Subject: Folding eight-rotor drone for our instrument builders

Hello,

We supply flying platforms to companies that build aerial cameras and survey instruments. They hang their own equipment underneath and sell the set. Their crews drive to site, unpack, fly and pack up again. We need a folding eight-rotor heavy-lift drone for them, 3,000 a year.

It must carry 3 kg of equipment and hover with it for 12 minutes on one charge. Each rotor should give 25 N at full power. Take-off mass may reach 11 kg, and at that mass it must survive a 3 g landing. It flies in dry weather, often from grass. In flight it may span 1.6 m at most. Packed, with its battery in, it must fit a space 600 mm each way, and one person must fold it without tools.

Our customers' equipment clamps to two 12 mm rails at 155 mm centres. They need 270 mm free beneath the rails on the ground. In flight a camera must see all round, so no leg may hang below the rails; clearing the view may take 5 seconds. Rotor vibration must be kept from the equipment.

The battery is our standard pack: 22.2 V, 15 Ah, 72 x 195 x 58 mm, 1.9 kg. The satellite and compass receiver is a puck 62 mm across and 14 mm high, which dislikes heavy currents nearby. Customers also want two XT60 power sockets. For crew training we need an inert dummy module on the left side that comes off by hand. The pilot must be able to tell the nose from a distance.

We aim at a works cost of 1,500 euros, without battery and flight electronics. You have the usual shop and suppliers of the trade: machining, sheet metal, tube bending, welding, plastics, rubber, castings, forgings, composites, surface treatment and electronics.

Please send us a proposal.

Regards

# The design

**What the rotors need**

Piece by piece I estimate 5.2 kg for the airframe, electronics and the dummy, and 1.9 kg for the pack: 7.1 kg, or 10.1 kg with 3 kg of equipment. The dummy is only for training; without its 0.1 kg the rotors carry 10.0 kg. They lean 8 degrees inward with the arms and 3 degrees sideways, so each hovers at 10.0 × 9.81 / (8 × cos 8° × cos 3°) = 12.4 N.

A 420 mm propeller sweeps 0.139 m². The ideal power is 12.4^1.5 / √(2 × 1.225 × 0.139) = 75 W. At 40% overall efficiency eight rotors draw 1,500 W, and 90% of the pack's 333 Wh lasts 12 minutes. A 381 mm propeller needs 10% more power and gives about 11 minutes. A 432 mm one, with the same gap to its neighbour, pushes the span to 1.61 m. So I take 420 mm, with opposite motors 1,148 mm apart.

Each rotor leans 3 degrees sideways, the way its own drag turns the aircraft, for stronger yaw control. In hover that adds 12.4 × sin 3° × 0.57 = 0.37 N m of yaw torque to a drag of about 0.24 N m. Where two neighbours lean together, their discs pass about 15 mm apart.

Direct drive needs no gearbox. A 4114 motor set at 400 rpm/V gives 0.024 N m per ampere, so 22 A gives 0.5 N m at peak. Hover takes an estimated 0.24 N m against 0.3 N m rated, and 25 N takes twice that. At full voltage the propeller could draw more, so each speed controller is limited to 22 A. I buy stator and magnets, and build them into my own die-cast base and bell on two shielded 684 bearings.

**Folding eight arms**

Folded level, eight 425 mm arms would overlap: their hinges stand only 125 mm apart, and each arm's end, with motor and propeller, is over 70 mm high. Folded down, the arms use the height that the equipment needs anyway. The hinges sit at radius 163 mm, and each arm swings 98 degrees, from 8 above level to straight down.

Full thrust puts 25 N × 0.425 m = 10.6 N m on a hinge. It presses the arm's root against a face of its bracket about 24 mm above the pivot, with some 440 N. The lock therefore only has to carry the arm's weight, about 1.2 N m, or 3.6 N m in a 3 g landing. It is a red moulded lever on the root that snaps over a 3 mm steel pin. Rubber washers brake the hinge with about 30% of the arm's moment, so an unlocked arm always drops and is seen.

The arm is 25 mm carbon tube with a 0.8 mm wall and most of its fibres lengthwise. Over the 385 mm from socket to motor, 25 N gives 9.6 N m / 345 mm³ = 28 MPa and bends it 1.2 mm. Aluminium would be cheaper, but in arms, legs, skids and bottom plate it would add some 0.4 kg and cut the flight to about 11 minutes.

Two 2 mm plates, 40 mm apart, hold the brackets. The hinge moment becomes 10.6 / 0.042 = 252 N in each. In the top plate that crosses 24 mm webs at about 5 MPa, so cheap phenolic laminate will do. The bottom plate also takes the landing and is carbon, 0.15 kg lighter than aluminium 7075.

Blades fold on 4 mm shoulder screws. A blade pulls with an estimated 470 N at full power: 470 / (4 × 4) = 29 MPa in its eye. The nut seats on the end of the shoulder, so only a curved spring washer presses the blade and it swings straight by itself.

**Legs that leave the view**

A 3 g landing at 11 kg puts 162 N on each leg, 160 mm outboard of its hip: 26 N m. A standard servo gives 2 N m, so it can't hold the leg directly. Instead it turns a crank and link that pass 5 degrees beyond dead centre when the leg is down. The link acts 16.5 mm from the hip and carries 26 / 0.0165 = 1,580 N. What is left at the crank, about 4.8 N m, goes into a fixed stop. The crank runs in a long bearing in the servo frame, so the spline only turns it.

Lifting a 0.19 kg leg takes at most about 0.6 N m at the hip. The crank turns 150 degrees for the leg's 75, so the servo sees about half of that on average, against 0.7 N m rated. A spring helps.

**Equipment and pack**

Pack and equipment share one cradle: two 12 mm rails, cross tubes and a laminate tray. It rests on eight rubber mounts, so the pack's mass helps to steady the camera. I size it for the pack and 42 N of equipment; a 3 g landing puts 3 × (42 + 19) / 2, or about 90 N, on each rail. Spring pins stop the mounts' clamps from twisting on the rails. The dummy slides on two tubes into the left rail's tees and is held by thumb screws.

**Making 3,000 a year**

At eight of most arm pieces per aircraft, tools pay back quickly, and milling them would break the cost aim. Roots, brackets, pods, locks, hubs, blades, clamps, hangers and the lighter leg fittings are moulded in PA6-GF30, servo frames and leg sockets in a partly aromatic polyamide with 50% glass. They have draft and cored walls; bores that hold tubes are reamed afterwards. Tubes are sawn and ground 0.05 mm under size, and the aluminium ones are anodised. Metal plates are laser-cut; laminate and carbon are routed. The dummy's body is moulded in ASA. The crank needs a spline and high strength, so it is metal injection moulded in 42CrMo4, hardened and ground. Nose arms use the same moulds in red.

**Leads, assembly, service**

Hover draws 68 A and full power about 8 × 22 = 176 A. A heavy-copper board on the bottom plate feeds eight pairs of 2.5 mm² leads. They run through the arm tubes to a controller under each motor. A rubber grommet grips them in each tube and a tie holds them at a pillar; between the two they lie in a wave that takes up the fold. The puck stands on a folding mast, 155 mm above the top plate.

Arms are built on the bench with motor and controller. Brackets, pillars and board go on the bottom plate, then landing gear and cradle below. Arms are hung and connected, the top plate closes the frame, and locks, propellers and pack follow. With four screws out, a controller can be lowered from its pod; two release a propeller.

**Check against the brief**

- 3 kg payload within 11 kg: likely, but not shown until the first aircraft is weighed. My piece-by-piece estimate is about 7.1 kg with the pack but no equipment, so 10.1 kg.
- 12 minutes with 3 kg: not shown. With the dummy off the sum gives 0.9 × 333 Wh / 1,500 W = 0.2 h, with nothing in reserve, not even for the electronics. With the dummy on it is just missed: 1,500 × (10.1 / 10.0)^1.5 = 1,520 W, or 11.8 minutes. It rests on the estimated mass and on 40% efficiency, so a hover test with 3 kg must confirm it. To gain a reserve before release, the airframe must become lighter or the drive more efficient, or I must ask you for a larger pack.
- 25 N per rotor: to be tested.
- 3 g landing: to be tested. The closest places are the hip axle's boss in the servo frame, at an estimated 104 MPa, and the web of the leg socket, at an estimated 89 MPa. Damp PA6-GF30 breaks at about 110 MPa, so both pieces are in the partly aromatic polyamide with 50% glass, good for over 200 MPa.
- Dry weather and grass: met for dry weather. The motors and pods are open to the air and have no seals. Grass is to be tested.
- Span 1.6 m: met, about 1.56 m.
- 600 mm packed: met, about 520 × 520 × 550 mm with legs down and mast folded.
- Folding by hand, no tools: met, but one left arm folds only with the dummy off. The side arms' pods pass the skids by about 8 mm, and by about 4 mm when the legs splay under full load.
- Rails 12 mm at 155 mm: met.
- 270 mm below the rails: met, 353 mm under the lowest thumb screw.
- Clear view in 5 seconds: met by calculation, 150° / 40°/s = 3.75 s. The raised legs lie wholly above the rails. On the ground 4.8 / 3 = 1.6 N m can't hold the crank against the servo's 2 N m, so the flight controller refuses to lift the legs until the motors run at hover power and its barometer reads 3 m above the start.
- Vibration: to be tested.
- Pack, puck, two XT60 sockets, removable dummy: met. Compass disturbance is to be tested, and so is whether the red nose arms can be told from a distance.
- 1,500 euros: not costed; this must be worked out before release. The carbon and the stronger polyamide add to it.

There is no wired emergency stop. The motors stop on a disarm command or when the pack is unplugged. The plugs can only be reached under the turning rotors. So on the ground the flight controller also disarms when the radio link has been gone for a second, and a speed controller stops its motor when its signal has been gone for a quarter of a second.

design.py (build123d, millimetres) builds the pieces and their assembly, and ends with product, the parts list, where each made piece names the folder of its shop programs. Its other words: bodies: what moves as one, the first standing still; joins: how the copies of a body hold; joints: a tree, each at 0 in the pose drawn; stops: copies that meet at the end of a range; loops: pins that close a linkage; springs: their two ends; cables: drawn only; order: each copy with the way it comes from, and how far; show: about six seconds of the product at work; limbs: a latch, tab or flap that bends as part of its piece; carries: the load of its use; yearly: how many are made in a year; spec: the ratings, loads, sizes and flows of such a product; drives: what moves each axis; tools: tool points with their payload; balances: it walks, flies, swims or balances. Part 1 of 4:

FILE: design.py
"""Folding eight-rotor heavy-lift drone. The nose is +y, the right side +x."""
import functools
import math
from collections import namedtuple

from build123d import *


DRAFT = 1  # mouldings, degrees
SEAT_DRAFT = 0.6  # moulded faces that guide or bear
DIE_DRAFT = 3  # die castings
SHUT_DRAFT = 3  # edges along which a mould's cavity shuts on its core
FIT = 0.05  # ground off every tube and axle
SLIT = 1.2  # of the pinch clamps
# A flanged or plain bush that a screw clamps solid, so that what lies round it stays free; length is that under the flange.
Bush = namedtuple("Bush", "d bore length flange", defaults=(0,))
BUSH_LIP = 0.6
PILOT_25, CLEAR_25, PILOT_3, CLEAR_3, PILOT_4 = 2, 2.7, 2.45, 3.2, 3.3  # holes for M2.5, M3 and M4 screws; the pilots take thread-forming screws
RIVET_D, RIVET_HOLE, RIVET_GRIP = 3.2, 3.3, 3.3
Washer = namedtuple("Washer", "bore d thick")
PLAIN_WASHERS, LARGE_WASHERS = {3: Washer(3.2, 7, 0.5), 6: Washer(6.4, 12, 1.6)}, {3: Washer(3.2, 9, 0.8), 4: Washer(4.3, 12, 1)}  # ISO 7089, ISO 7093
TIE_W, TIE_T, TIE_HEAD = 2.5, 1, (5, 3.6, 4.7)  # cable tie 2.5 x 100
POWER_LEAD, MAIN_LEAD, PHASE_LEAD, SIGNAL_LEAD, MAST_LEAD = 3.8, 6.5, 2.4, 1.8, 1.5  # over the insulation; the phase leads' is thin-walled ETFE

# Centre frame
DECK = 468  # floor to the underside of the bottom plate; the pods of the side arms swing past the skids as they fold
PLATE = 2
GAP = 40
FLOOR = DECK + PLATE
CEILING = FLOOR + GAP
ROOF = CEILING + PLATE
ARMS = 8
STEP = 360 / ARMS
AZIMUTH = [90 - STEP / 2 - STEP * k for k in range(ARMS)]  # clockwise from front right
NOSE = (0, ARMS - 1)
DECK_FLAT = 129
LOBE_HALF, LOBE_FLARE, LOBE_FILLET, LOBE_CORNER = 21.5, 3, 9, 3
SLOT_IN, SLOT_OUT, SLOT_SHORT, SLOT_LONG, SLOT_CORNER = 82, 99, 42, 56, 5
PILLAR_D, PILLAR_THREAD, PILLAR_IN, PILLAR_OUT = 5, 7, 80, 116
SPARE_R, SPARE_PITCH = 121, 22  # spare holes for accessories
LEAD_SLOT_R, LEAD_SLOT = 70, (12, 28)  # for leads under the deck
MAIN_SLOT, OUTLET_SLOT = (44, 13), (40, 16)  # for the battery leads, and for the sockets' leads and fuses

# Arm hinge; x is outward and z up from the pivot
PIVOT_R, PIVOT_H, PIVOT_HOLE = 163, 6, 4.1
RISE = 8  # of the locked arm
FOLD = 90 + RISE
BRACKET_BACK, BRACKET_FRONT, BRACKET_HALF, BRACKET_WALL = -22, -3.6, 21, 4
BRACKET_TOP = GAP - PIVOT_H
STOP_X = -10.7  # the face that the thrust presses the root against
CHEEK_IN, EAR_IN, EAR_OUT, EAR_ROOM = 15.05, 11.2, 15.5, 6.5
NUT_POCKET, NUT_SUNK = 7.15, 1.8  # holds the pivot's ISO 10511 M4 lock nut
ARCH_W, ARCH_TOP = 14, 24
BRACKET_SCREW, BRACKET_PILOT = (-12, 18), 7.5
CATCH_X, CATCH_D, CATCH_L, CATCH_DEEP, CATCH_BOSS = -14.5, 3, 16, 7.5, 7  # the pin's grooved half bites in the bracket
TOP_REACH = PIVOT_R - 4

# Arm; x runs along the tube from the pivot
TUBE_D, ARM_WALL, TUBE_WALL, TUBE_LEAD = 25, 0.8, 1, 0.3  # the walls of arms and legs, and of rails and skids
SLEEVE_D = 29.5
TUBE_Z = 19
ROOT_MOUTH, ROOT_FLOOR, ROOT_RIVET, ROOT_KEEL = 40, -2, 25, 13.4
LUG_R, LUG_HALF, LUG_TOE, LUG_ROOM = 5.5, 10.1, 12, (7, 8.5)
BOTTOM_REACH = PIVOT_R - LUG_R  # the folded root rests on this edge
EDGE_BREAK = 0.3  # on both faces of the bottom plate, round its outline and windows
# A soft rubber washer each side of the lug, squeezed from 1.5 to 1.25 (73 N), brakes the hinge with 0.36 N m, 30% of the arm's own 1.2 N m:
# an unlocked arm always drops, and the brake takes almost half the energy of its fall
BRAKE_D, BRAKE_BORE, BRAKE_T = 11, 4.3, 1.5
CABLE_WAY, CABLE_MOUTH = 18, 22
# The tube's bore squeezes a rubber grommet onto the arm's leads, so that no pull reaches the controller's pads; they leave it clear of the root's rim
GROMMET_D, GROMMET_L, POWER_LANE, SIGNAL_DROP, SIGNAL_SLEEVE = 24, 5, 2.6, 4.5, 2.5
# Between the decks the leads are tied to the pillar, one above the other, and then lie in a wave that has 20 to spare when the arm is folded
BUNDLE_Z, WAVE_R, WAVE_SIDE, POWER_BEND = 30, (100, 127), 40, 12.5
TWIST_X, POWER_TWIST, SIGNAL_TWIST = (55, 330), 8.5, 4.5  # in the tube they wind loosely, which leaves 20 or more to lower the controller from its pod
MOTOR_X = 425
CANT = 3  # sideways lean of the rotors
TUBE_END = MOTOR_X - 33

# Lock; x is outward from its own pivot
LOCK_X, LOCK_Z, LOCK_BOSS = 7, 38.5, 12  # it swings 1.1 over the bracket's screws
LOCK_SEAT, LOCK_SEAT_H, LOCK_RECESS, LOCK_BUSH, LOCK_PLAY = 7.5, 1.8, 9, Bush(4.5, 3.1, 3.4, 6), 0.2
LOCK_HUB, LOCK_HUB_H, LOCK_H, LOCK_REACH, LOCK_W = 14, 5, 13, 28.5, 9.4
LOCK_FLOOR = LOCK_SEAT_H + LOCK_BUSH.length - LOCK_PLAY
LOCK_THROW = LOCK_X - CATCH_X
LOCK_CELL = 6.6
LOCK_GATE = (-LOCK_THROW - CATCH_D / 2 - LOCK_PLAY, -17)  # the cell that takes the catch pin
TONGUE_X = -LOCK_THROW + CATCH_D / 2 + 0.1
TONGUE_T, TONGUE_W, TONGUE_L, NUB_R, NUB_H, TONGUE_BEND = 1.4, 4.6, 11.5, 0.6, 2.5, 3.4  # the click, 5 N at the finger
LOCK_WINDOW, LOCK_RAMP = 4.8, 35  # the hook's mouth slopes from the nub on, so that the arm's weight throws an unclicked lock open
LOCK_OPEN = 160  # it meets the sleeve

# Motor pod and controller; z runs along the rotor axis from the tube's axis
POD_R, POD_SKIRT_R, POD_IN_R, POD_TOP, POD_BOTTOM, POD_DECK, POD_VENT_R = 30.5, 29, 27, 11.4, -11, 2, 19
NECK_MOUTH, NECK_END, POD_RIVET = -60, -26, -48
POD_BOLT_R, POD_BOSS = 31, 7.4
LOUVRES, LOUVRE_STEP, LOUVRE_W, LOUVRE_H = 7, 8.5, 2, 6
SINK_T, SINK_FLAT, FIN_T, FIN_H, FIN_PITCH, FINS, LAMP_WINDOW = 1.6, -25, 1.6, 2.4, 4.6, 10, 6
PAD_T, ESC_R, ESC_T = 0.5, 25, 1.6
ESC_Z = POD_BOTTOM + PAD_T
ESC_PADS = {"plus": (16, 12.5), "minus": (16, -12.5), "signal": (-11.5, -15.6), "A": (-9, 0), "B": (0, 0), "C": (9, 0)}
PHASE_PLUG, PHASE_PLUG_AT, PHASE_PITCH, PHASE_BEND = (12.2, 24, 5.4), (0, -3, 5.1), 3.5, 7.5  # MR30, mated
# The mated plug snaps in under a bridge across the vent, 3.5 below the motor's shaft and between two stops that keep it mated
BRIDGE_W, BRIDGE_SPOKE, BRIDGE_WINDOW, SEAT_RIB, SEAT_PITCH, SEAT_STOP, SEAT_PLAY = 18, 5, (-8, 4.5), 1.2, 18, 1.2, 0.1
FINGER_W, FINGER_T, FINGER_BARB, FINGER_NOSE = 8, 1, 0.35, 1.6  # each finger is strained by 1% as the plug goes in
PACK_VOLTS, ROTOR_AMPS = 22.2, 22
DAMPER_D, DAMPER_BORE, DAMPER_WAIST, DAMPER_FLANGE, DAMPER_SQUEEZE = 8, 4.2, 6, 1.5, 0.3  # each flange is moulded that much thicker than it sits

# Motor 4114, 400 rpm/V, 24 slots and 22 poles
BASE_Z, BASE_T, BASE_R, BASE_RING, BASE_RIM_H, SPOKE_W, BASE_EAR = POD_TOP + BUSH_LIP + DAMPER_FLANGE, 2.5, 22.5, 19.5, 5.5, 6, 10
DAMPER_SLEEVE = Bush(DAMPER_BORE, 3.1, 2 * DAMPER_FLANGE + BASE_T, DAMPER_D)  # it stands on its flange
STATOR_D, STATOR_H, STATOR_BORE, STATOR_Z, SLOTS, POLES = 41, 14, 13, 21.5, 24, 22
STATOR_TOP = STATOR_Z + STATOR_H
STATOR_SEAT, NECK_D = 16, STATOR_BORE - 0.03
COIL_IN, COIL_OUT, COIL_END = 11.5, 18.4, 2.6
CAN_D, CAN_BORE, CAN_Z, CAN_TOP, AIR_GAP = 46, 44, 20, 37, 0.25
SHAFT_D, SHAFT_PRESS, SHAFT_END, SHAFT_PILOT = 4, 0.03, 11.3, 3
BEARING_D, BEARING_W, BEARING_LAND, BEARING_SHOULDER = 9, 4, 5.6, 7.8  # bearing 684
BEARING_SEAT = BEARING_D - 0.01
CLIP_GROOVE, CLIP_T, CLIP_PLAY, CLIP_D = 3.2, 0.6, 0.05, 7  # DIN 6799
BELL_TOP, BELL_BAND, BELL_FLAT_R, BELL_WALL, BELL_SPIGOT, BELL_IN_R, BELL_HUB = 47, 40, 14, 2.2, 1.2, 20.2, 10
BELL_WINDOWS, SPIGOT_D = 8, CAN_BORE - 0.04
# The bell is pressed home against the shaft's collar; a wave washer under that takes up the stack and keeps the clip seated.
WAVE_BORE, WAVE_FITTED, SHAFT_COLLAR = 4.1, 0.5, 1
COLLAR_Z = STATOR_TOP + WAVE_FITTED
BELL_SEAT = COLLAR_Z + SHAFT_COLLAR

# Propeller, 16.5 x 5.2 inches
PROP_D, PROP_PITCH = 420, 132
BLADE_PIVOT, BLADE_EYE, BLADE_T, BLADE_HOLE = 23, 13, 4, 4.2
# The nut and its washer seat on the end of the screw's shoulder, which is as long as the hub is thick. A curved spring washer alone presses
# the blade (25 N, 0.05 N m of friction), so that it swings to within 1 degree of straight in hover
BLADE_WASHER, BLADE_SPRING = Washer(4.3, 9, 0.3), Washer(4.3, 9, 0.5)
# A shoulder screw: what turns on it bears on the ground shoulder, which is 0.02 under d.
Shoulder = namedtuple("Shoulder", "d length thread threaded head high key")
BLADE_SCREW = Shoulder(4, 12, 3, 5.5, 7, 3, 2.5)  # a blade pulls with 470 N at full power (6,000 rpm), and 1,020 N at the motor's unloaded speed
BLADE_L = PROP_D / 2 - BLADE_PIVOT
# from the pivot, ahead of and behind the blade's axis, thickness, share of the full pitch angle
BLADE_ROWS = [(3, 5, 5, 3.6, 0), (12, 6.5, 7, 3.5, 0.12), (24, 10, 15, 3.3, 0.6), (38, 13, 22, 3.1, 0.95), (61, 13, 21.5, 2.8, 1), (92, 11.5, 18, 2.4, 1),
              (127, 9.5, 14, 2, 1), (158, 7.5, 10.5, 1.6, 1), (176, 6, 8, 1.4, 1), (BLADE_L, 3.5, 6, 1.3, 1)]
BLADE_EDGE = 0.7
HUB_R, HUB_T, HUB_BOLT, HUB_POST, HUB_HOLE = 14, 3.5, 8, (26, 18), 3.1
HUB_WALL, HUB_BOSS, HUB_WELL = 2, 7.5, 1  # the post is hollow, down into the plate
HUB_GAP = BLADE_SPRING.thick + BLADE_T + 2 * BLADE_WASHER.thick
HUB_CAP_T = BLADE_SCREW.length - HUB_T - HUB_GAP
HUB_TOP = BELL_TOP + BLADE_SCREW.length
BLADE_Z = HUB_TOP - HUB_CAP_T - BLADE_WASHER.thick - BLADE_T / 2
BLADE_AHEAD, BLADE_BEHIND = 114.5, 112.5  # the blade's neck meets the hub's post
PARKED = [-6, 1, 111, 132, 156, 10, -35, 40]  # each propeller's angle to its arm

# Rails, hangers and tray
RAIL_D, RAIL_X, RAIL_DROP = 12, 77.5, 10  # 12 mm rails at 155 mm centres
RING_D, PINCH_OUT, PINCH_HEAD, PINCH_TAIL = 17.4, 4.2, 4.4, 5.8
TOP_RAIL_Z, TOP_RAIL_L = DECK - RAIL_DROP, 246
LOW_RAIL_Z, LOW_RAIL_L = DECK - 95, 278
CLAMP_L, CLAMP_WING, CLAMP_HALF, CLAMP_LOW, CLAMP_SCREW, CLAMP_SLIT_Y = 9, 5.4, 14.5, 4.5, 10.3, 3.6
DECK_CLAMP_Y, HANGER_Y, CROSS_Y = 68, 112, 130
TEE_L, TEE_FLOOR, TEE_RECESS, TEE_MOUTH, TEE_SCREW = 17, 11.5, 9, 27, 21
INSERT_D, INSERT_L, SET_SCREW_L = 4, 5, 6  # M3 heat-set insert and ISO 4026 set screw
THUMB_L, THUMB_HEAD, THUMB_DISC, THUMB_COLLAR, THUMB_H = 10, 12, 2.5, 6, 7.5  # DIN 464 M3; its tip goes into a hole of what it locks
HANGER_T, HANGER_WEB, HANGER_W, HANGER_PANEL, HANGER_VEE, STEM_X, STEM_W = 10, 2.5, 46, 44, 70, 24, 15
MOUNT_D, MOUNT_H, MOUNT_X, MOUNT_PITCH = 15, 12, 118, 36
# A 3 g landing at 11 kg puts 90 N on each payload rail and up to 60 N on a damper top plate (100 MPa, 190 at its notches), which twists its clamp with 2.4 N m.
# Spring pins pass that from the clamp through the rail to the cross tube's tee
RAIL_LANDING, RAIL_PIN_D, RAIL_PIN_L, RAIL_PIN_WALL = 90, 2.5, 16, 0.5  # ISO 8752
TRAY_Z = LOW_RAIL_Z + RAIL_DROP
STEM_Z = TRAY_Z - MOUNT_H
PLUG_D, PLUG_H, PLUG_STEM = 13.5, 4.5, 7
TRAY_CLAMP_Y = (-88, -42)
BATTERY, BATTERY_Y = (72, 195, 58), -71
STRAP_Y, STRAP_W, STRAP_T = (-150, 0), 20, 1.2

# Landing gear; x is outward and y up in the pieces that stand across the frame
GEAR_WIDTH, GEAR_LENGTH, BUFFER_D, BUFFER_L, BUFFER_END = 511, 460, 28, 30, 5
SKID_D = 16
HIP = Vector(82, DECK - 38)
FOOT = Vector(GEAR_WIDTH / 2 - BUFFER_D / 2, BUFFER_D / 2)
LEG_L = (FOOT - HIP).length
LEG_ANGLE = math.degrees(math.atan2(FOOT.Y - HIP.Y, FOOT.X - HIP.X))
GEAR_HALF, AXLE_D, AXLE_BOSS = 35, 8, 14
# The axle lies deep in a reamed boss of the servo frame, which bears most of a landing, and has a spigot in the cheek; its screws only hold it endwise
AXLE_SEAT, AXLE_SPIGOT, AXLE_SPIGOT_L, AXLE_SCREW, AXLE_THREAD = 18, 6, 1.8, 4, 9
AXLE_SHOULDER = AXLE_SEAT + 2 * GEAR_HALF
PORT_X, PORT_W, PORT_H, PORT_Y, PORT_DROP = (-13, 30), 7, 13, 20, 9  # from the rail
SOCKET_FLOOR, SOCKET_MOUTH, SOCKET_BOLT, SOCKET_HEAD_T = 24, 58, 46, 24
SKID_TEE_L, SKID_RING, SKID_TEE_FLOOR, SKID_TEE_MOUTH, SKID_TEE_RIVET = 46, 21.6, 17.5, 48, 36
COLLAR_AT, COLLAR_D, COLLAR_L, COLLAR_EYE = 165, 30, 9, 19
SERVO = HIP + Vector(30, 4)
SERVO_L, SERVO_W, SERVO_AXIS, SERVO_UP, SERVO_DOWN = 40.4, 20, 10.1, 10, 26.7  # standard servo case
SERVO_EARS, SERVO_EAR_T, SERVO_HOLES, SERVO_HOLE = 54.5, 2.5, (49.5, 10), 4.4
SERVO_SEAMS, SERVO_CASE_SCREWS = (-23, -4), (35, 14.6)  # of its back cover and its gear cover
SPLINE_D, SPLINE_ROOT, SPLINE_TEETH, SPLINE_Z = 5.9, 5.3, 25, (11.6, 15.4)  # 25T servo spline
FRAME_T, FRAME_H, FRAME_WALL, FRAME_BOSS = 3, 22, 2.8, 8
JOURNAL_Z, JOURNAL_BOSS = (-7.5, 12), 18  # the crank's bearing, from the frame's inner face
SERVO_Y = -GEAR_HALF - FRAME_H - SERVO_EAR_T
# With the leg down the crank lies past dead centre against a stop. A 3 g landing at 11 kg (26 N m a leg) puts 1,580 N on the link.
LANDING = 26
LEVER, LEVER_BACK, LEVER_BOSS, CRANK, OVER_CENTRE, CRANK_TURN = 33, 33, 14, 21, 5, 150  # the leg lifts 75 degrees
CRANK_HUB, CRANK_ENDS, CRANK_STOP_AT, CRANK_STOP_D, CRANK_STOP_H = 12, (7.5, 5), 14, 7, 4.5
LINK_PIN, LEVER_RIB, SOCKET_RIB = 5, 4, 3.2
WEB_ROOT, WEB_TAPER, WEB_BLEND = 5.6, 20, 8  # the lever's web thickens toward the axle
# The knee's pin lies in the reamed lever from end to end (34 MPa at its mouth). Its nut and washer seat on the shoulder, so that neither nylon nor link is clamped
LEVER_SCREW = Shoulder(8, 40, 6, 11, 13, 5.5, 4)  # ISO 7379
KNEE = HIP + Vector(LEVER, 0).rotate(Axis.Z, LEG_ANGLE - LEVER_BACK)
CRANK_ANGLE = math.degrees(math.atan2(KNEE.Y - SERVO.Y, KNEE.X - SERVO.X)) - OVER_CENTRE
WRIST = SERVO + Vector(CRANK, 0).rotate(Axis.Z, CRANK_ANGLE)
LINK_L, LINK_W, LINK_T, LINK_EYE, LINK_Y, LINK_PLAY = (KNEE - WRIST).length, 13, 3, 7, -20, 0.1
LINK_BUSH = Bush(LINK_EYE - FIT, LINK_PIN + 0.1, LINK_T + 2 * LINK_PLAY)
LINK_ANGLE = math.degrees(math.atan2(WRIST.Y - KNEE.Y, WRIST.X - KNEE.X))
ANCHOR = HIP + Vector(0, 12).rotate(Axis.Z, LEG_ANGLE)
ANCHOR_L, ANCHOR_Y = 11, 27
SPRING_D, SPRING_WIRE, SPRING_FITTED, HOOK_R = 6.5, 0.7, 70, 3.2

# Mast
MAST_Y, MAST_D, MAST_L = 115, 4, 129
FOOT_LUGS, FOOT_LUG_D, FOOT_T, FORK, FORK_H, FORK_SLOT, MAST_HINGE = (11, 8), 7, 2.5, (9, 10), 19, 4, 9
MAST_TONGUE_T, FORK_HEAD = 3.8, 6.5  # the screw's head passes through one cheek (DIN 974 for M3) and clamps the tongue to the other
MAST_TONGUE, MAST_SHOULDER, MAST_CONE, MAST_GRIP = 8, 11.5, (10, 7.5, 33), 18
MAST_LOCK = 6.8  # above the hinge: a thumb screw through fork and tongue locks it upright
SEAT_D, SEAT_T, SEAT_BOSS = 34, 2, 8.5
PUCK_D, PUCK_H = 62, 14
MAST_Z = ROOF + MAST_HINGE + MAST_CONE[2] - MAST_GRIP
PUCK_Z = MAST_Z + MAST_L + SEAT_T
MAST_TIES = (ROOF + 54, PUCK_Z - 40)  # the puck's lead is tied to the rod; below that, a loop has 25 to spare when the mast is folded

# Electrics between the decks
HUB_BOARD_R, HUB_BOARD_T, HUB_BOARD_LIFT, HUB_BOARD_SCREW_R = 56, 2, 5, 50
HUB_BOARD_TOP = FLOOR + HUB_BOARD_LIFT + HUB_BOARD_T
POST_R, POST_D, POST_H, POST_HOLE = 23, 7, 5, 4.4
LUG_T, LUG_BARREL, LUG_REACH, LUG_FAN = 1.2, 5, 14, 35
COVER_R, COVER_H, COVER_WALL, COVER_GATE, COVER_POST = 42, 17, 1.6, (15, 12.5), 15
LOCK_WASHER = (6.2, 0.8)  # DIN 127 M3
SIGNAL_R, MAIN_HOLE, BRANCH_HOLE = 49, 5, 2
MAIN_PADS = {"plus": (-8, -47), "minus": (8, -47)}
TAP_PADS = {"plus": (-47, -4), "minus": (-47, 4)}
UNIT_PADS = {"plus": (47, 4), "minus": (47, -4)}
LOOM_AT = (0, 49)
CONTROLLER, CONTROLLER_AT = (46, 34, 15), (0, 104)
POWER_UNIT, POWER_UNIT_AT = (40, 27, 10), (101, 0)
RECEIVER, RECEIVER_AT = (46, 26, 14), (0, -106)
GEAR_UNIT, GEAR_UNIT_AT = (26, 20, 9), (-106, -69)
OUTLET, OUTLET_AT, OUTLET_PITCH = (16, 22, 8), [(-16, 50), (16, 50)], 7.2  # XT60; 45 mm are free before the mouths
OUTLET_EARS, OUTLET_EAR, OUTLET_EAR_T, OUTLET_PAD_AT = 23, 6, 2, (11, 8)
OUTLET_PADS = [(pole, (s * OUTLET_PAD_AT[0] + t * OUTLET_PITCH / 2, OUTLET_PAD_AT[1])) for s in (-1, 1) for pole, t in (("plus", 1), ("minus", -1))]  # inside the ring of posts, where no lug lies
MAIN_PLUG_D, MAIN_PLUG_L, MAIN_PLUG_X, MAIN_PLUG_Y, MAIN_PLUG_Z = 13, 46, 14, -142, DECK - 15  # AS150

# On the top plate
STRIP, STRIP_X, STRIP_Y = (9, 86, 1.5), (-107, -122), 3
RADIO, RADIO_AT = (26, 13, 7), (-79, 63)
CROSS_AT, CROSS_ANGLE, CROSS_ARMS, CROSS_W, CROSS_H, CROSS_BOSS = (0, -112), 52, (36, 14), 6, 4, 6.5

# Side payload; x is outward from its inner face. It is an inert training load
PAYLOAD_X, PAYLOAD_Y, PAYLOAD_PINS = -150, 56, 32
PAYLOAD_W, PAYLOAD_H, PAYLOAD_L, PAYLOAD_SLANT, PAYLOAD_FLARE, PAYLOAD_WALL = 72, 56, 64, 15, 9, 2.4
PAYLOAD_NOSE, PAYLOAD_TONGUE, PAYLOAD_GRIP = 36, 0.8, 16
HORN_AT, HORN_D, HORN_L, HORN_SPIGOT = 42, 21, 96, 18

X, Y, Z = Vector(1, 0, 0), Vector(0, 1, 0), Vector(0, 0, 1)
SIDES = (1, -1)
CUT = Mode.SUBTRACT
# A hole made in a jig: depth is that of its full diameter, mouth that of its lead-in chamfer.
Bore = namedtuple("Bore", "at along d depth mouth ream tap", defaults=(0, False, 0))


def tan(degrees):
    return math.tan(math.radians(degrees))


def polar(r, degrees):
    return (r * math.cos(math.radians(degrees)), r * math.sin(math.radians(degrees)))


def level(x, z):
    """Arm coordinates (x, z) of a point that lies x outward of the pivot and z above it when the arm is locked."""
    return tuple(Vector(x, z).rotate(Axis.Z, -RISE))[:2]


def rod(d, a, b, draft=0, mode=Mode.ADD):
    """A round bar from a to b, which narrows toward b by its draft."""
    a, b = Vector(a), Vector(b)
    length, foot = (b - a).length, (Align.CENTER, Align.CENTER, Align.MIN)
    with Locations(Plane(a, z_dir=b - a)):
        if draft:
            Cone(d / 2, d / 2 - length * tan(draft), length, align=foot, mode=mode)
        else:
            Cylinder(d / 2, length, align=foot, mode=mode)


def block(xs, ys, zs, mode=Mode.ADD):
    with Locations((min(xs), min(ys), min(zs))):
        Box(*(max(v) - min(v) for v in (xs, ys, zs)), align=Align.MIN, mode=mode)


def turned(points, mode=Mode.ADD):
    """An outline of (radius, z) revolved about z."""
    with BuildSketch(Plane.XZ) as outline:
        Polygon(*points, align=None)
    revolve(outline.sketch, Axis.Z, mode=mode)


def drill(holes):
    for hole in holes:
        r, edge = hole.d / 2, max(hole.mouth, hole.d) / 2
        with BuildSketch(Plane.XZ) as outline:
            Polygon((0, -0.5), (edge, -0.5), *([(edge, 0), (r, edge - r)] if hole.mouth else []), (r, hole.depth), (0, hole.depth + r / tan(59)), align=None)
        add(Plane(hole.at, z_dir=hole.along).location * Solid.revolve(outline.sketch.face(), 360, Axis.Z), mode=CUT)


def drilled(blank, holes):
    with BuildPart() as piece:
        add(blank)
        drill(holes)
    return piece.part


def drafted(plan, height, angle):
    """A level sketch drawn up or down by that height; it narrows on the way."""
    with BuildPart() as prism:
        extrude(plan, amount=height, dir=Z)
        draft(prism.faces().filter_by(Plane.XY, reverse=True), Plane(plan.center(), z_dir=Z * height), angle)
    return prism.part


def edges_at(piece, z):
    """The edges that lie level at that height."""
    return piece.edges().filter_by(lambda edge: all(abs((edge @ t).Z - z) < 1e-4 for t in (0, 0.5, 1)))


def roots_at(piece, z):
    """The edges round all that stands on the face at that height."""
    floor = piece.faces().filter_by(Plane.XY).filter_by_position(Axis.Z, z - 1e-4, z + 1e-4).sort_by(SortBy.AREA)[-1]
    return [edge for wire in floor.inner_wires() for edge in wire.edges()]


def tube_profile(d, length):
    """(radius, x) along a ground tube's outside, with a lead-in at each end."""
    r = (d - FIT) / 2
    return [(r - TUBE_LEAD, 0), (r, TUBE_LEAD), (r, length - TUBE_LEAD), (r - TUBE_LEAD, length)]


def tube(d, length, holes=(), wall=TUBE_WALL):
    """A ground tube along x from the origin."""
    with BuildPart() as piece:
        with BuildSketch():
            Polygon((0, d / 2 - wall), *[(x, r) for r, x in tube_profile(d, length)], (length, d / 2 - wall), align=None)
        revolve(axis=Axis.X)
        drill(holes)
    return piece.part


def flat(outline, holes, thickness=PLATE):
    """A plate about z = 0 with holes (x, y, diameter)."""
    with BuildPart() as plate:
        extrude(outline, amount=thickness / 2, both=True)
        for d in {hole[2] for hole in holes}:
            with Locations(*[hole[:2] for hole in holes if hole[2] == d]):
                Cylinder(d / 2, thickness, mode=CUT)
    return plate.part


def spacer(d, length, thread, deep):
    """A round pillar up z, tapped at both ends."""
    with BuildPart() as piece:
        rod(d, (0, 0, 0), (0, 0, length))
        chamfer(piece.edges().filter_by(GeomType.CIRCLE), 0.3)
        for z, way in ((0, Z), (length, -Z)):
            drill([Bore((0, 0, z), way, thread, deep), Bore((0, 0, z), way, {2.5: 2.05, 3: 2.5}[thread], deep + 2)])
    return piece.part


def bush(size):
    """Its foot is z = 0."""
    r, bore, lip = size.d / 2, size.bore / 2, size.flange / 2
    top = [(lip, size.length), (lip, size.length + BUSH_LIP), (bore, size.length + BUSH_LIP)] if lip else [(bore, size.length)]
    with BuildPart() as piece:
        turned([(bore, 0), (r - 0.1, 0), (r, 0.1), (r, size.length), *top])
    return piece.part


# ---------------------------------------------------------------- centre frame
def on_arms(*points):
    """Points (radius, sideways) repeated on every arm."""
    return [tuple(Vector(p).rotate(Axis.Z, azimuth))[:2] for azimuth in AZIMUTH for p in points]


def corners(x, y):
    return [(s * x, t * y) for s in SIDES for t in SIDES]


DIAGONALS = [STEP + 90 * k for k in range(4)]
BRACKET_HOLES = on_arms(*[(PIVOT_R + BRACKET_SCREW[0], s * BRACKET_SCREW[1]) for s in SIDES])
PILLARS = on_arms((PILLAR_IN, 0)) + [polar(PILLAR_OUT, a) for a in DIAGONALS]
FOOT_HOLES = [(x, MAST_Y + y) for x, y in corners(*FOOT_LUGS)]
GEAR_HOLES = [(s * (RAIL_X + x), t * PORT_Y) for s in SIDES for x in PORT_X for t in SIDES]
BOARD_HOLES = [polar(HUB_BOARD_SCREW_R, a) for a in DIAGONALS]
OUTLET_HOLES = [(x + s * OUTLET_EARS / 2, y) for x, y in OUTLET_AT for s in SIDES]
SPARE_HOLES = [tuple(Vector(SPARE_R, t * SPARE_PITCH).rotate(Axis.Z, a))[:2] for a in (0, 45, 135, -45, -135) for t in SIDES]


def deck_outline(reach):
    with BuildSketch() as outline:
        RegularPolygon(DECK_FLAT, ARMS, major_radius=False, rotation=STEP / 2)
        with PolarLocations(0, ARMS, STEP / 2):
            Polygon((SLOT_OUT, -LOBE_HALF - LOBE_FLARE), (reach, -LOBE_HALF), (reach, LOBE_HALF), (SLOT_OUT, LOBE_HALF + LOBE_FLARE), align=None)
        fillet([v for v in outline.vertices() if Vector(v).length > reach], LOBE_CORNER)
        fillet([v for v in outline.vertices() if Vector(v).length < DECK_FLAT + 10], LOBE_FILLET)
    return outline.sketch


def make_top_plate():
    with BuildSketch(mode=Mode.PRIVATE) as slot:
        Polygon((SLOT_IN, -SLOT_SHORT / 2), (SLOT_OUT, -SLOT_LONG / 2), (SLOT_OUT, SLOT_LONG / 2), (SLOT_IN, SLOT_SHORT / 2), align=None)
        fillet(slot.vertices(), SLOT_CORNER)
    with BuildSketch() as outline:
        add(deck_outline(TOP_REACH))
        with PolarLocations(0, ARMS):
            add(slot.sketch, mode=CUT)
    screws = BRACKET_HOLES + PILLARS + FOOT_HOLES + SPARE_HOLES + [CROSS_AT]
    return flat(outline.sketch, [(*p, CLEAR_25) for p in screws] + [(*p, CATCH_D + 0.1) for p in on_arms((PIVOT_R + CATCH_X, 0))])


def make_bottom_plate():
    with BuildSketch() as outline:
        add(deck_outline(BOTTOM_REACH))
        with PolarLocations(LEAD_SLOT_R, 4, STEP):
            RectangleRounded(*LEAD_SLOT, 4, mode=CUT)
        for y, slot in ((MAIN_PADS["plus"][1], MAIN_SLOT), (OUTLET_PAD_AT[1] - 3, OUTLET_SLOT)):
            with Locations((0, y)):
                RectangleRounded(*slot, 4, mode=CUT)
    clamps = [p for s in SIDES for p in corners(RAIL_X + s * CLAMP_SCREW, DECK_CLAMP_Y)]
    return flat(outline.sketch, [(*p, CLEAR_25) for p in BRACKET_HOLES + PILLARS + OUTLET_HOLES + clamps] + [(*p, CLEAR_3) for p in GEAR_HOLES + BOARD_HOLES])


def make_pillar():
    return spacer(PILLAR_D, GAP, 2.5, PILLAR_THREAD)


def arch():
    """The cable way through the bracket's back wall."""
    foot = ARCH_W / 2 + (ARCH_TOP + PIVOT_H + 1) * tan(SHUT_DRAFT)
    with BuildPart() as room:
        with BuildSketch(Plane.YZ.offset(BRACKET_BACK - 5)) as outline:
            Polygon((-foot, -PIVOT_H - 1), (foot, -PIVOT_H - 1), (ARCH_W / 2, ARCH_TOP), (-ARCH_W / 2, ARCH_TOP), align=None)
            fillet(outline.vertices().group_by(Axis.Y)[-1], 3)
        extrude(amount=5 - BRACKET_BACK)
    return room.part


# room for the sleeve, for the root's lug, and behind the back wall: from z up, from x to x, half its width
BRACKET_HOLLOWS = [(PIVOT_H, STOP_X, 20, CHEEK_IN), (-PIVOT_H, STOP_X + 0.3, 20, EAR_IN), (-PIVOT_H, -40, STOP_X - BRACKET_WALL - 0.6, CHEEK_IN - 0.5)]


def bracket_hollow(z, x0, x1, half):
    with BuildPart() as room:
        with BuildSketch(Plane.XY.offset(z)):
            with Locations(((x0 + x1) / 2, 0)):
                Rectangle(x1 - x0, 2 * half)
        extrude(amount=GAP + 1, taper=-SEAT_DRAFT)
    return room.part


def cheek_room(s):
    """For the pivot's head or nut, and the pockets either side of the diagonal rib."""
    with BuildPart() as room:
        with BuildSketch(Plane.XZ.offset(-s * EAR_OUT)):
            with Locations((10 - EAR_ROOM, EAR_ROOM - 10)):
                RectangleRounded(20, 20, 3)
        extrude(amount=-s * 7, taper=-DRAFT)
        with BuildSketch(Plane.XZ.offset(-s * BRACKET_HALF)) as pockets:
            Polygon((-20, 4), (-6.5, 25), (-20, 25), align=None)
            Polygon((-18.5, 3), (-8.5, 3), (-8.5, 8.5), (-5.6, 8.5), (-5.6, 23), align=None)
            with Locations((-17.6, 29.5)):
                Rectangle(4.8, 5.4)
            fillet(pockets.vertices(), 0.6)
        extrude(amount=s * 2.9)
        if s < 0:
            with BuildSketch(Plane.XZ.offset(EAR_OUT)):
                RegularPolygon(NUT_POCKET / 2, 6, major_radius=False)
            extrude(amount=-NUT_SUNK, taper=DRAFT)
    return room.part


def bracket_blank():
    """Its side view, from cheek to cheek."""
    lean = BRACKET_TOP * tan(SEAT_DRAFT)
    with BuildPart() as blank:
        with BuildSketch(Plane.XZ):
            Polygon((BRACKET_BACK + PIVOT_H * tan(SHUT_DRAFT), -PIVOT_H), (0, -PIVOT_H), (0, PIVOT_H), (BRACKET_FRONT, PIVOT_H), (BRACKET_FRONT - lean, BRACKET_TOP),
                    (BRACKET_BACK + lean, BRACKET_TOP), (BRACKET_BACK, 0), align=None)
            Circle(PIVOT_H)
        extrude(amount=BRACKET_HALF, both=True)
    return blank.part


def make_arm_bracket():
    with BuildPart() as bracket:
        add(bracket_blank())
        for row in BRACKET_HOLLOWS:
            add(bracket_hollow(*row), mode=CUT)
        rod(CATCH_BOSS, (CATCH_X - 0.2, 0, ARCH_TOP), (CATCH_X - 0.2, 0, BRACKET_TOP), DRAFT)
        add(arch(), mode=CUT)
        for s in SIDES:
            add(cheek_room(s), mode=CUT)
            for z, way in ((BRACKET_TOP, -Z), (-PIVOT_H, Z)):
                mouth = Vector(BRACKET_SCREW[0], s * BRACKET_SCREW[1], z)
                rod(PILOT_25 + 0.05, mouth, mouth + way * BRACKET_PILOT, SEAT_DRAFT, CUT)
            rod(2.6, (STOP_X, s * (EAR_IN + 3), -PIVOT_H), (STOP_X, s * (EAR_IN + 3), PIVOT_H - 2), SEAT_DRAFT, CUT)  # cores out the ear's root
            rod(2.6, (BRACKET_BACK + 4, s * BRACKET_SCREW[1], -PIVOT_H), (BRACKET_BACK + 4, s * BRACKET_SCREW[1], 1), SEAT_DRAFT, CUT)
        rod(PIVOT_HOLE, -Y * BRACKET_HALF, Y * BRACKET_HALF, mode=CUT)
        rod(CATCH_D - 0.03, (CATCH_X, 0, BRACKET_TOP), (CATCH_X, 0, BRACKET_TOP - CATCH_DEEP), mode=CUT)
    return bracket.part


# ---------------------------------------------------------------- arm
def in_arm(x, z):
    return Vector(level(x, z)[0], 0, level(x, z)[1])


ROOT_HOLES = [Bore((ROOT_MOUTH, 0, TUBE_Z), -X, TUBE_D, ROOT_MOUTH - ROOT_FLOOR, TUBE_D + 1, True),
              Bore((0, LUG_HALF, 0), -Y, PIVOT_HOLE, 2 * LUG_HALF + 1),
              *[Bore((ROOT_RIVET, s * SLEEVE_D / 2, TUBE_Z), -Y * s, RIVET_HOLE, 4) for s in SIDES],
              Bore((level(STOP_X, TUBE_Z)[0] - 0.3, 0, TUBE_Z), X, CABLE_WAY, 5, CABLE_MOUTH),
              Bore(in_arm(LOCK_X, LOCK_Z + LOCK_SEAT_H), -in_arm(0, 1), 2.5, 8.5)]


def root_moulding():
    stop = [level(STOP_X - (z - PIVOT_H) * tan(SEAT_DRAFT), z) for z in (17.65, 30.5)]
    with BuildPart(mode=Mode.PRIVATE) as side_view:
        with BuildSketch(Plane.XZ):
            Polygon((0, -LUG_R), (LUG_TOE, -LUG_R), (ROOT_MOUTH, TUBE_Z - SLEEVE_D / 2 - 0.5), (ROOT_MOUTH, 40), (stop[1][0] + 8, 40), stop[1], stop[0], polar(LUG_R, 188), align=None)
            Circle(LUG_R)
        extrude(amount=SLEEVE_D, both=True)
    with BuildPart() as root:
        with BuildSketch(Plane.YZ.offset(-12)):
            with BuildLine():
                Polyline((SLEEVE_D / 2, TUBE_Z), (ROOT_KEEL, -LUG_R - 1), (-ROOT_KEEL, -LUG_R - 1), (-SLEEVE_D / 2, TUBE_Z))
                CenterArc((0, TUBE_Z), SLEEVE_D / 2, 0, 180)
            make_face()
        extrude(amount=ROOT_MOUTH + 14)
        add(side_view.part, mode=Mode.INTERSECT)
        rod(LOCK_BOSS, in_arm(LOCK_X, LOCK_Z), in_arm(LOCK_X, LOCK_Z - 8.5), -RISE - 2)
        rod(LOCK_SEAT, in_arm(LOCK_X, LOCK_Z + LOCK_SEAT_H), in_arm(LOCK_X, LOCK_Z - 1), -RISE - 2)
        for s in SIDES:
            with BuildSketch(Plane.XY.offset(LUG_ROOM[1])):  # room for the bracket's ear
                with Locations((LUG_ROOM[0] - 12, s * (LUG_HALF + 5))):
                    Rectangle(24, 10)
            extrude(amount=-16, taper=-SEAT_DRAFT, mode=CUT)
        with BuildPart(mode=CUT):  # pockets between the ribs of the wedge
            with BuildSketch(Plane.XY.offset(-LUG_R - 1)):
                with Locations(*[(x, s * 6) for x in (13.8, 23.8, 33.8) for s in SIDES]):
                    RectangleRounded(8.4, 10.4, 1.5)
                with Locations(*[(2.1, s * 4.2) for s in SIDES]):
                    RectangleRounded(10.6, 6, 1.5)
            extrude(amount=17, taper=DRAFT)
            rod(SLEEVE_D, (-12, 0, TUBE_Z), (ROOT_MOUTH, 0, TUBE_Z), mode=CUT)
        rod(CABLE_WAY, (0, 0, TUBE_Z), (-12, 0, TUBE_Z), DRAFT, CUT)
    return root.part


def make_arm_root():
    return drilled(root_moulding(), ROOT_HOLES)


def lock_cell(x0, x1, high, taper):
    with BuildPart() as cell:
        with BuildSketch():
            with Locations(((x0 + x1) / 2, 0)):
                Rectangle(x1 - x0, LOCK_CELL - 0.2)
        extrude(amount=high, taper=taper)
    return cell.part


TONGUE_FACE = Plane(X * TONGUE_X, z_dir=X.rotate(Axis.Y, SHUT_DRAFT))  # the tongue leans toward the catch pin
TONGUE_ROOT = TONGUE_X + TONGUE_L * tan(SHUT_DRAFT)


def lock_window():
    """Where the catch pin comes in: the hook's ramp begins opposite the nub."""
    hook, crest, outside, inner = LOCK_GATE[0], CATCH_D / 2 - LOCK_PLAY, LOCK_W / 2 + 2, TONGUE_X + TONGUE_T
    ramp = [(hook - (y - crest) * tan(LOCK_RAMP), y) for y in (outside, crest - 1)]
    with BuildPart() as window:
        with BuildSketch():
            Polygon(*ramp, (-LOCK_THROW, crest - 1), (-LOCK_THROW, TONGUE_W / 2 + 0.4), (inner, TONGUE_W / 2 + 0.4), (inner, outside), align=None)
        extrude(amount=LOCK_WINDOW, taper=SHUT_DRAFT)
    return window.part


def lock_cells():
    """The catch pin's cell, the window where it comes in, and the room that the tongue bends in."""
    with BuildPart() as gate:
        add(lock_cell(*LOCK_GATE, LOCK_H, -SEAT_DRAFT))
        split(bisect_by=TONGUE_FACE, keep=Keep.BOTTOM)
    with BuildPart() as room:
        add(lock_cell(*LOCK_GATE, TONGUE_L, SEAT_DRAFT))
        split(bisect_by=TONGUE_FACE)
    return gate.part, lock_window(), room.part


def lock_tongue():
    """It hangs from the lock's roof."""
    with BuildPart() as tongue:
        with BuildSketch(Plane.XY.offset(TONGUE_L)):
            with Locations((TONGUE_ROOT, 0)):
                Rectangle(3 * TONGUE_T, TONGUE_W)
        extrude(amount=-TONGUE_L, taper=SEAT_DRAFT)
        split(bisect_by=TONGUE_FACE.offset(TONGUE_T), keep=Keep.BOTTOM)
    return tongue.part


def make_arm_lock():
    gate, window, tongue_room = lock_cells()
    with BuildPart() as lock:
        with BuildSketch():
            SlotCenterPoint((-(LOCK_REACH - LOCK_W / 2 - 1) / 2, 0), (1, 0), LOCK_W)
        extrude(amount=LOCK_H, taper=DRAFT)
        turned([(0, 0), (LOCK_HUB / 2, 0), (LOCK_HUB / 2 - 0.1, LOCK_HUB_H - 1), (LOCK_HUB / 2 - 1, LOCK_HUB_H), (LOCK_W / 2 - 1, LOCK_HUB_H + 1.5), (0, LOCK_HUB_H + 1.5)])
        rod(LOCK_CELL, (0, 0, LOCK_H), (0, 0, LOCK_FLOOR), DRAFT, CUT)
        rod(LOCK_RECESS, (0, 0, 0), Z * (LOCK_SEAT_H + LOCK_PLAY), DRAFT, CUT)
        rod(LOCK_BUSH.d + LOCK_PLAY, (0, 0, 0), Z * LOCK_FLOOR, mode=CUT)
        with BuildSketch(Plane.XY.offset(LOCK_H)):
            with Locations((-7.2, 0), (-13.4, 0)):
                RectangleRounded(5, LOCK_CELL, 0.8)
        extrude(amount=3 - LOCK_H, taper=DRAFT, mode=CUT)
        with BuildSketch(Plane.XY.offset(LOCK_H)):
            with Locations((LOCK_GATE[0] - 2.2, 0)):
                SlotOverall(4, 1.8, rotation=90)
        extrude(amount=LOCK_WINDOW + 1 - LOCK_H, taper=SEAT_DRAFT, mode=CUT)
        add(tongue_room, mode=CUT)
        add(lock_tongue())
        add([gate, window], mode=CUT)
        with BuildSketch():  # the pin's stop, and the nub that clicks behind it
            with Locations((LOCK_GATE[0] + 0.5, -CATCH_D / 2 - 1)):
                Rectangle(3, 2)
            with Locations((TONGUE_X, CATCH_D / 2)):
                Circle(NUB_R)
        extrude(amount=NUB_H)
    return lock.part


def make_lock_bush():
    return bush(LOCK_BUSH)


def arm_tube_holes(hand):
    r, up = (TUBE_D - FIT) / 2, Z.rotate(Axis.X, hand * CANT)
    return [*[Bore((ROOT_RIVET - ROOT_FLOOR, s * r, 0), -Y * s, RIVET_HOLE, 3) for s in SIDES], Bore(X * (MOTOR_X + POD_RIVET - ROOT_FLOOR) + up * r, -up, RIVET_HOLE, 3)]


def make_arm_tube_ccw():
    return tube(TUBE_D, TUBE_END - ROOT_FLOOR, arm_tube_holes(1), ARM_WALL)


def make_arm_tube_cw():
    return tube(TUBE_D, TUBE_END - ROOT_FLOOR, arm_tube_holes(-1), ARM_WALL)


GROMMET_HOLES = [*[(0, s * POWER_LANE, POWER_LEAD) for s in SIDES], (-SIGNAL_DROP, 0, SIGNAL_SLEEVE)]  # the signal lead passes in a piece of sleeve


def make_lead_grommet():
    """As cut from the sheet; z runs into the tube and x points up."""
    return disc(GROMMET_D, GROMMET_L, GROMMET_HOLES)


POD_BOLTS = [polar(POD_BOLT_R, a) for a in DIAGONALS]
POD_HOLES = [Bore((NECK_MOUTH, 0, 0), X, TUBE_D, TUBE_END - MOTOR_X - NECK_MOUTH, TUBE_D + 1, True), Bore((POD_RIVET, 0, SLEEVE_D / 2), -Z, RIVET_HOLE, 4)]


def pod_room():
    with BuildPart() as room:
        turned([(0, POD_BOTTOM - 5), (POD_IN_R + 0.3, POD_BOTTOM - 5), (POD_IN_R - 0.2, POD_TOP - POD_DECK - 1), (POD_IN_R - 1.2, POD_TOP - POD_DECK), (0, POD_TOP - POD_DECK)])
    return room.part


POD_CEILING = POD_TOP - POD_DECK
PLUG_SEAT, PLUG_CATCH = PHASE_PLUG_AT[2] + PHASE_PLUG[2] / 2, PHASE_PLUG_AT[2] - PHASE_PLUG[2] / 2 - SEAT_PLAY
FINGER_X = PHASE_PLUG[0] / 2 + SEAT_PLAY


def finger_taper():
    """The fingers seen from the side: they narrow toward their tips."""
    with BuildPart() as taper:
        with BuildSketch(Plane.YZ):
            with Locations((PHASE_PLUG_AT[1], POD_CEILING)):
                Trapezoid(FINGER_W, POD_CEILING, 90 - SHUT_DRAFT, rotation=180, align=(Align.CENTER, Align.MIN))
        extrude(amount=BRIDGE_W, both=True)
    return taper.part


def bridge_window():
    """Round the shaft's end, and down between the fingers to their barbs."""
    with BuildPart() as window:
        with BuildSketch(Plane.XY.offset(PLUG_CATCH)):
            with Locations((0, sum(BRIDGE_WINDOW) / 2)):
                RectangleRounded(2 * FINGER_X, BRIDGE_WINDOW[1] - BRIDGE_WINDOW[0], 0.8)
        extrude(amount=POD_TOP + 1 - PLUG_CATCH, taper=-SEAT_DRAFT)
        with BuildPart(mode=Mode.INTERSECT):
            block((-BRIDGE_W, BRIDGE_W), (-BRIDGE_W, BRIDGE_W), (POD_CEILING, POD_TOP + 1))
            add(finger_taper())
    return window.part


def plug_fingers():
    """Each lies across the seam of the mated plug and catches both halves; the barb leads in at 30 degrees."""
    tip, barb = PLUG_CATCH - FINGER_NOSE, PHASE_PLUG[0] / 2 - FINGER_BARB
    with BuildPart() as fingers:
        with BuildSketch(Plane.XY.offset(POD_CEILING)):
            with Locations((0, PHASE_PLUG_AT[1])):
                Rectangle(2 * (FINGER_X + FINGER_T) + 0.15, 2 * FINGER_W)
        extrude(amount=tip - POD_CEILING, taper=SEAT_DRAFT)
        add(finger_taper(), mode=Mode.INTERSECT)
        with BuildSketch(Plane.XZ):
            side = [(barb, PLUG_CATCH), (barb + 0.02, PLUG_CATCH - 0.4), (barb + (FINGER_NOSE - 0.4) * tan(30), tip)]
            Polygon(*side, *[(-x, z) for x, z in reversed(side)], align=None)
        extrude(amount=2 * FINGER_W, both=True, mode=CUT)
    return fingers.part

def pod_moulding():
    with BuildPart() as pod:
        turned([(0, POD_BOTTOM), (POD_SKIRT_R, POD_BOTTOM), (POD_SKIRT_R + 0.2, 0), (POD_R, 0), (POD_R - 0.2, POD_TOP - 1), (POD_R - 1.2, POD_TOP), (0, POD_TOP)])
        rod(SLEEVE_D, X * NECK_MOUTH, X * NECK_END)
        for x, y in POD_BOLTS:
            for z in (POD_TOP, POD_BOTTOM):
                rod(POD_BOSS, (x, y, 0), (x, y, z), DRAFT)
        add(pod_room(), mode=CUT)
        with BuildSketch(Plane.XY.offset(POD_TOP - POD_DECK)):  # ribs that hold the board down on its pad
            with PolarLocations(POD_IN_R - 1.2, 4, STEP):
                Rectangle(5, 1.8)
        extrude(amount=ESC_Z + ESC_T - POD_TOP + POD_DECK, taper=SEAT_DRAFT)
        plug_y, stop_y = PHASE_PLUG_AT[1], PHASE_PLUG[1] / 2 + SEAT_PLAY + SEAT_RIB / 2
        with BuildSketch(Plane.XY.offset(POD_CEILING)) as vent:  # the bridge's two spokes lie under those of the motor's base
            Circle(POD_VENT_R)
            with Locations((0, plug_y + stop_y + SEAT_RIB)):
                Rectangle(BRIDGE_W, 2 * POD_VENT_R, align=(Align.CENTER, Align.MAX), mode=CUT)
            with PolarLocations(POD_VENT_R, 2, STEP, 180):
                Rectangle(POD_VENT_R, BRIDGE_SPOKE, mode=CUT)
            fillet(vent.vertices(), 0.8)
        extrude(amount=POD_DECK, dir=Z, taper=-DRAFT, mode=CUT)
        for y, z in ((SEAT_PITCH / 2, PLUG_SEAT), (stop_y, PLUG_SEAT - SEAT_STOP)):  # the ribs that the plug lies on, and its end stops
            with BuildSketch(Plane.XY.offset(POD_CEILING)):
                with Locations(*[(0, plug_y + s * y) for s in SIDES]):
                    Rectangle(PHASE_PLUG[0], SEAT_RIB)
            extrude(amount=z - POD_CEILING, taper=DRAFT)
        add(plug_fingers())
        add(bridge_window(), mode=CUT)
        with BuildSketch(Plane.XY.offset(POD_BOTTOM)):
            for middle in (-90, 0, 90):
                with PolarLocations(POD_SKIRT_R - 1, LOUVRES, middle - LOUVRE_STEP * (LOUVRES - 1) / 2, LOUVRE_STEP * LOUVRES):
                    Rectangle(5, LOUVRE_W)
        extrude(amount=LOUVRE_H, taper=2 * DRAFT, mode=CUT)
        for x, y in POD_BOLTS:
            for z in (POD_TOP, POD_BOTTOM):
                rod(PILOT_3 - 0.15, (x, y, 0), (x, y, z), -SEAT_DRAFT, CUT)
        rod(CABLE_WAY - 1, X * (TUBE_END - MOTOR_X), X * (NECK_END + 2), DRAFT, CUT)
    return pod.part


def make_motor_pod():
    return drilled(pod_moulding(), POD_HOLES)


def make_heat_sink():
    """Its flat face is z = 0; the fins point down."""
    with BuildPart() as sink:
        with BuildSketch() as plan:
            Circle(POD_SKIRT_R)
            with Locations((SINK_FLAT - 5, 0)):
                Rectangle(10, SLEEVE_D, mode=CUT)
            with Locations(*POD_BOLTS):
                Circle(POD_BOSS / 2)
            with Locations(*POD_BOLTS):
                Circle(CLEAR_3 / 2, mode=CUT)
            Circle(LAMP_WINDOW / 2, mode=CUT)
        extrude(amount=-SINK_T)
        with BuildSketch(Plane.XY.offset(-SINK_T)):
            for k in range(FINS // 2):
                y = LAMP_WINDOW / 2 + 1.7 + k * FIN_PITCH
                with Locations((0, y), (0, -y)):
                    SlotOverall(2 * math.sqrt((-SINK_FLAT - 0.8) ** 2 - y * y), FIN_T + 0.3)
        extrude(amount=-FIN_H, taper=DIE_DRAFT)
        floor = sink.faces().filter_by(Plane.XY).group_by(Axis.Z)[1][0]
        fillet([edge for wire in floor.inner_wires() if len(wire.edges()) > 1 for edge in wire.edges()], 0.5)
    return sink.part


def disc(d, thickness, holes=()):
    with BuildPart() as piece:
        rod(d, (0, 0, 0), (0, 0, thickness))
        for x, y, hole in holes:
            rod(hole, (x, y, 0), (x, y, thickness), mode=CUT)
    return piece.part


def washer(size):
    return disc(size.d, size.thick, [(0, 0, size.bore)])


def make_esc_board():
    return disc(2 * ESC_R, ESC_T)


def make_thermal_pad():
    return disc(2 * ESC_R, PAD_T, [(0, 0, LAMP_WINDOW + 2)])


def make_motor_damper():
    """As moulded; z = 0 is the face of the sleeve's flange, which squeezes it as much as the screw's head does."""
    low, top, r, waist = -DAMPER_SQUEEZE, DAMPER_SLEEVE.length + DAMPER_SQUEEZE, DAMPER_D / 2, DAMPER_WAIST / 2
    with BuildPart() as damper:
        turned([(DAMPER_BORE / 2, low), (r, low), (r, DAMPER_FLANGE), (waist, DAMPER_FLANGE), (waist, DAMPER_FLANGE + BASE_T), (r, DAMPER_FLANGE + BASE_T), (r, top), (DAMPER_BORE / 2, top)])
    return damper.part


def make_phase_plug():
    """Plug and socket, pushed together along y; the bevelled edge is their key."""
    w, length, h = PHASE_PLUG
    with BuildPart() as plug:
        Box(w, length, h)
        chamfer(plug.edges().filter_by(Axis.Y).group_by(Axis.X)[-1].sort_by(Axis.Z)[-1], 1.2)
        for s in SIDES:
            block((-w, w), (-0.2, 0.2), (s * (h / 2 - 0.3), s * h), CUT)
    return plug.part


def make_damper_sleeve():
    return bush(DAMPER_SLEEVE)


# ---------------------------------------------------------------- motor, in the pod's coordinates
def base_casting():
    """Without its neck's seats."""
    with BuildPart() as base:
        with BuildSketch(Plane.XY.offset(BASE_Z)):
            Circle(BASE_R)
            Circle(BASE_RING - 1, mode=CUT)
            Circle(STATOR_SEAT / 2 + 1.5)
            for angle in (STEP, -STEP):
                Rectangle(2 * POD_BOLT_R, SPOKE_W, rotation=angle)
            with Locations(*POD_BOLTS):
                Circle(BASE_EAR / 2)
            with Locations(*POD_BOLTS):
                Circle(DAMPER_WAIST / 2, mode=CUT)
        extrude(amount=BASE_T, taper=2)
        turned([(BASE_RING + 0.8, BASE_Z + BASE_T), (BASE_R - 0.1, BASE_Z + BASE_T), (BASE_R - 0.25, BASE_Z + BASE_RIM_H), (BASE_RING + 1.1, BASE_Z + BASE_RIM_H)])
        rod(STATOR_SEAT, (0, 0, STATOR_Z), (0, 0, BASE_Z + BASE_T), -DIE_DRAFT)
    return base.part


def make_motor_base():
    seat, shoulder, neck = BEARING_SEAT / 2, BEARING_SHOULDER / 2, NECK_D / 2
    with BuildPart() as base:
        add(base_casting())
        turned([(0, STATOR_Z), (neck, STATOR_Z), (neck, STATOR_TOP - 0.4), (neck - 0.4, STATOR_TOP), (0, STATOR_TOP)])
        turned([(0, BASE_Z), (seat + 0.3, BASE_Z), (seat, BASE_Z + 0.3), (seat, BASE_Z + BEARING_W), (shoulder, BASE_Z + BEARING_W), (shoulder, STATOR_TOP - BEARING_W),
                (seat, STATOR_TOP - BEARING_W), (seat, STATOR_TOP - 0.3), (seat + 0.3, STATOR_TOP), (0, STATOR_TOP)], CUT)
    return base.part


BELL_HOLES = [Bore((0, s * HUB_BOLT, BELL_TOP), -Z, 3, BELL_TOP - BELL_BAND + 1, tap=3) for s in SIDES]


def bell_room():
    """The hollow under the cap, before its hub is added."""
    low, top = CAN_TOP - BELL_SPIGOT - 2, BELL_TOP - BELL_WALL
    with BuildPart() as room:
        turned([(0, low), (BELL_IN_R + 0.15, low), (BELL_IN_R - 0.2, BELL_BAND - 0.6), (BELL_FLAT_R - 0.8, top), (0, top)])
    return room.part


def bell_casting():
    """Without its bore, spigot and screw holes."""
    with BuildPart() as bell:
        turned([(0, CAN_TOP), (CAN_D / 2, CAN_TOP), (CAN_D / 2 - 0.1, BELL_BAND), (BELL_FLAT_R, BELL_TOP), (0, BELL_TOP)])
        add(bell_room(), mode=CUT)
        with BuildSketch(Plane.XY.offset(BELL_BAND - 2)):  # the fan's openings
            with PolarLocations(17, BELL_WINDOWS, STEP / 2):
                RectangleRounded(4.6, 9, 1.6)
        extrude(amount=BELL_TOP - BELL_BAND + 3, taper=-DIE_DRAFT, mode=CUT)
        rod(BELL_HUB, (0, 0, BELL_TOP - 1), (0, 0, BELL_SEAT), DIE_DRAFT)
        for s in SIDES:
            rod(7.4, (0, s * HUB_BOLT, BELL_TOP - 1), (0, s * HUB_BOLT, BELL_BAND), DIE_DRAFT)
    return bell.part


def make_bell_cap():
    spigot, low = SPIGOT_D / 2, CAN_TOP - BELL_SPIGOT
    with BuildPart() as bell:
        add(bell_casting())
        turned([(BELL_IN_R + 0.03, low), (spigot - 0.3, low), (spigot, low + 0.3), (spigot, CAN_TOP), (BELL_IN_R - 0.05, CAN_TOP)])
        drill([Bore((0, 0, BELL_SEAT), Z, SHAFT_D, BELL_TOP - BELL_SEAT + 1, SHAFT_D + 0.6)])
        drill(BELL_HOLES)
    return bell.part


def make_motor_shaft():
    r, press, groove, top = SHAFT_D / 2, (SHAFT_D + SHAFT_PRESS) / 2, BASE_Z - CLIP_T - CLIP_PLAY, BELL_TOP + SHAFT_PILOT
    with BuildPart() as shaft:
        turned([(0, SHAFT_END), (r - 0.3, SHAFT_END), (r, SHAFT_END + 0.3), (r, groove), (CLIP_GROOVE / 2, groove), (CLIP_GROOVE / 2, BASE_Z), (r, BASE_Z),
                (r, COLLAR_Z), (BEARING_LAND / 2, COLLAR_Z), (BEARING_LAND / 2, BELL_SEAT), (press, BELL_SEAT), (press, top - 0.3), (press - 0.3, top), (0, top)])
    return shaft.part


def make_stator():
    with BuildPart() as stack:
        with BuildSketch(Plane.XY.offset(STATOR_Z)):
            Circle(COIL_IN - 0.5)
            with PolarLocations((COIL_IN + COIL_OUT) / 2, SLOTS):
                Rectangle(COIL_OUT - COIL_IN + 2, 1.4)
            with PolarLocations((COIL_OUT + 0.4 + STATOR_D / 2) / 2 - 0.05, SLOTS):
                Rectangle(STATOR_D / 2 - COIL_OUT - 0.5, 3.9)
            Circle(STATOR_BORE / 2, mode=CUT)
        extrude(amount=STATOR_H)
    return stack.part


def make_windings():
    """The coils' heads above and below the stack, and the copper in its slots."""
    with BuildPart() as copper:
        with BuildSketch(Plane.XY.offset(STATOR_Z - COIL_END)):
            with PolarLocations(0, SLOTS):
                Polygon((COIL_IN, -1.35), (COIL_OUT, -2.1), (COIL_OUT, 2.1), (COIL_IN, 1.35), align=None)
            Circle(COIL_IN + 0.8)
            Circle(COIL_IN, mode=CUT)
        extrude(amount=STATOR_H + 2 * COIL_END)
        add(make_stator(), mode=CUT)
    return copper.part


def make_magnet_ring():
    inner = STATOR_D / 2 + AIR_GAP
    with BuildPart() as ring:
        turned([(CAN_BORE / 2, CAN_Z), (CAN_D / 2, CAN_Z), (CAN_D / 2, CAN_TOP), (CAN_BORE / 2, CAN_TOP)])
        with BuildSketch(Plane.XY.offset(STATOR_Z)):
            with PolarLocations(inner + 0.7, POLES):
                Rectangle(1.4, 4.8)
        extrude(amount=STATOR_H)
    return ring.part


def make_bearing_inner():
    return disc(BEARING_LAND, BEARING_W, [(0, 0, SHAFT_D)])


def make_bearing_outer():
    """With its balls and shields."""
    r, race = BEARING_D / 2, BEARING_SHOULDER / 2 - 0.2
    with BuildPart() as ring:
        turned([(race, 0), (r, 0), (r, BEARING_W), (race, BEARING_W), (race, BEARING_W - 0.3), (BEARING_LAND / 2 + 0.05, BEARING_W - 0.3), (BEARING_LAND / 2 + 0.05, 0.3), (race, 0.3)])
    return ring.part
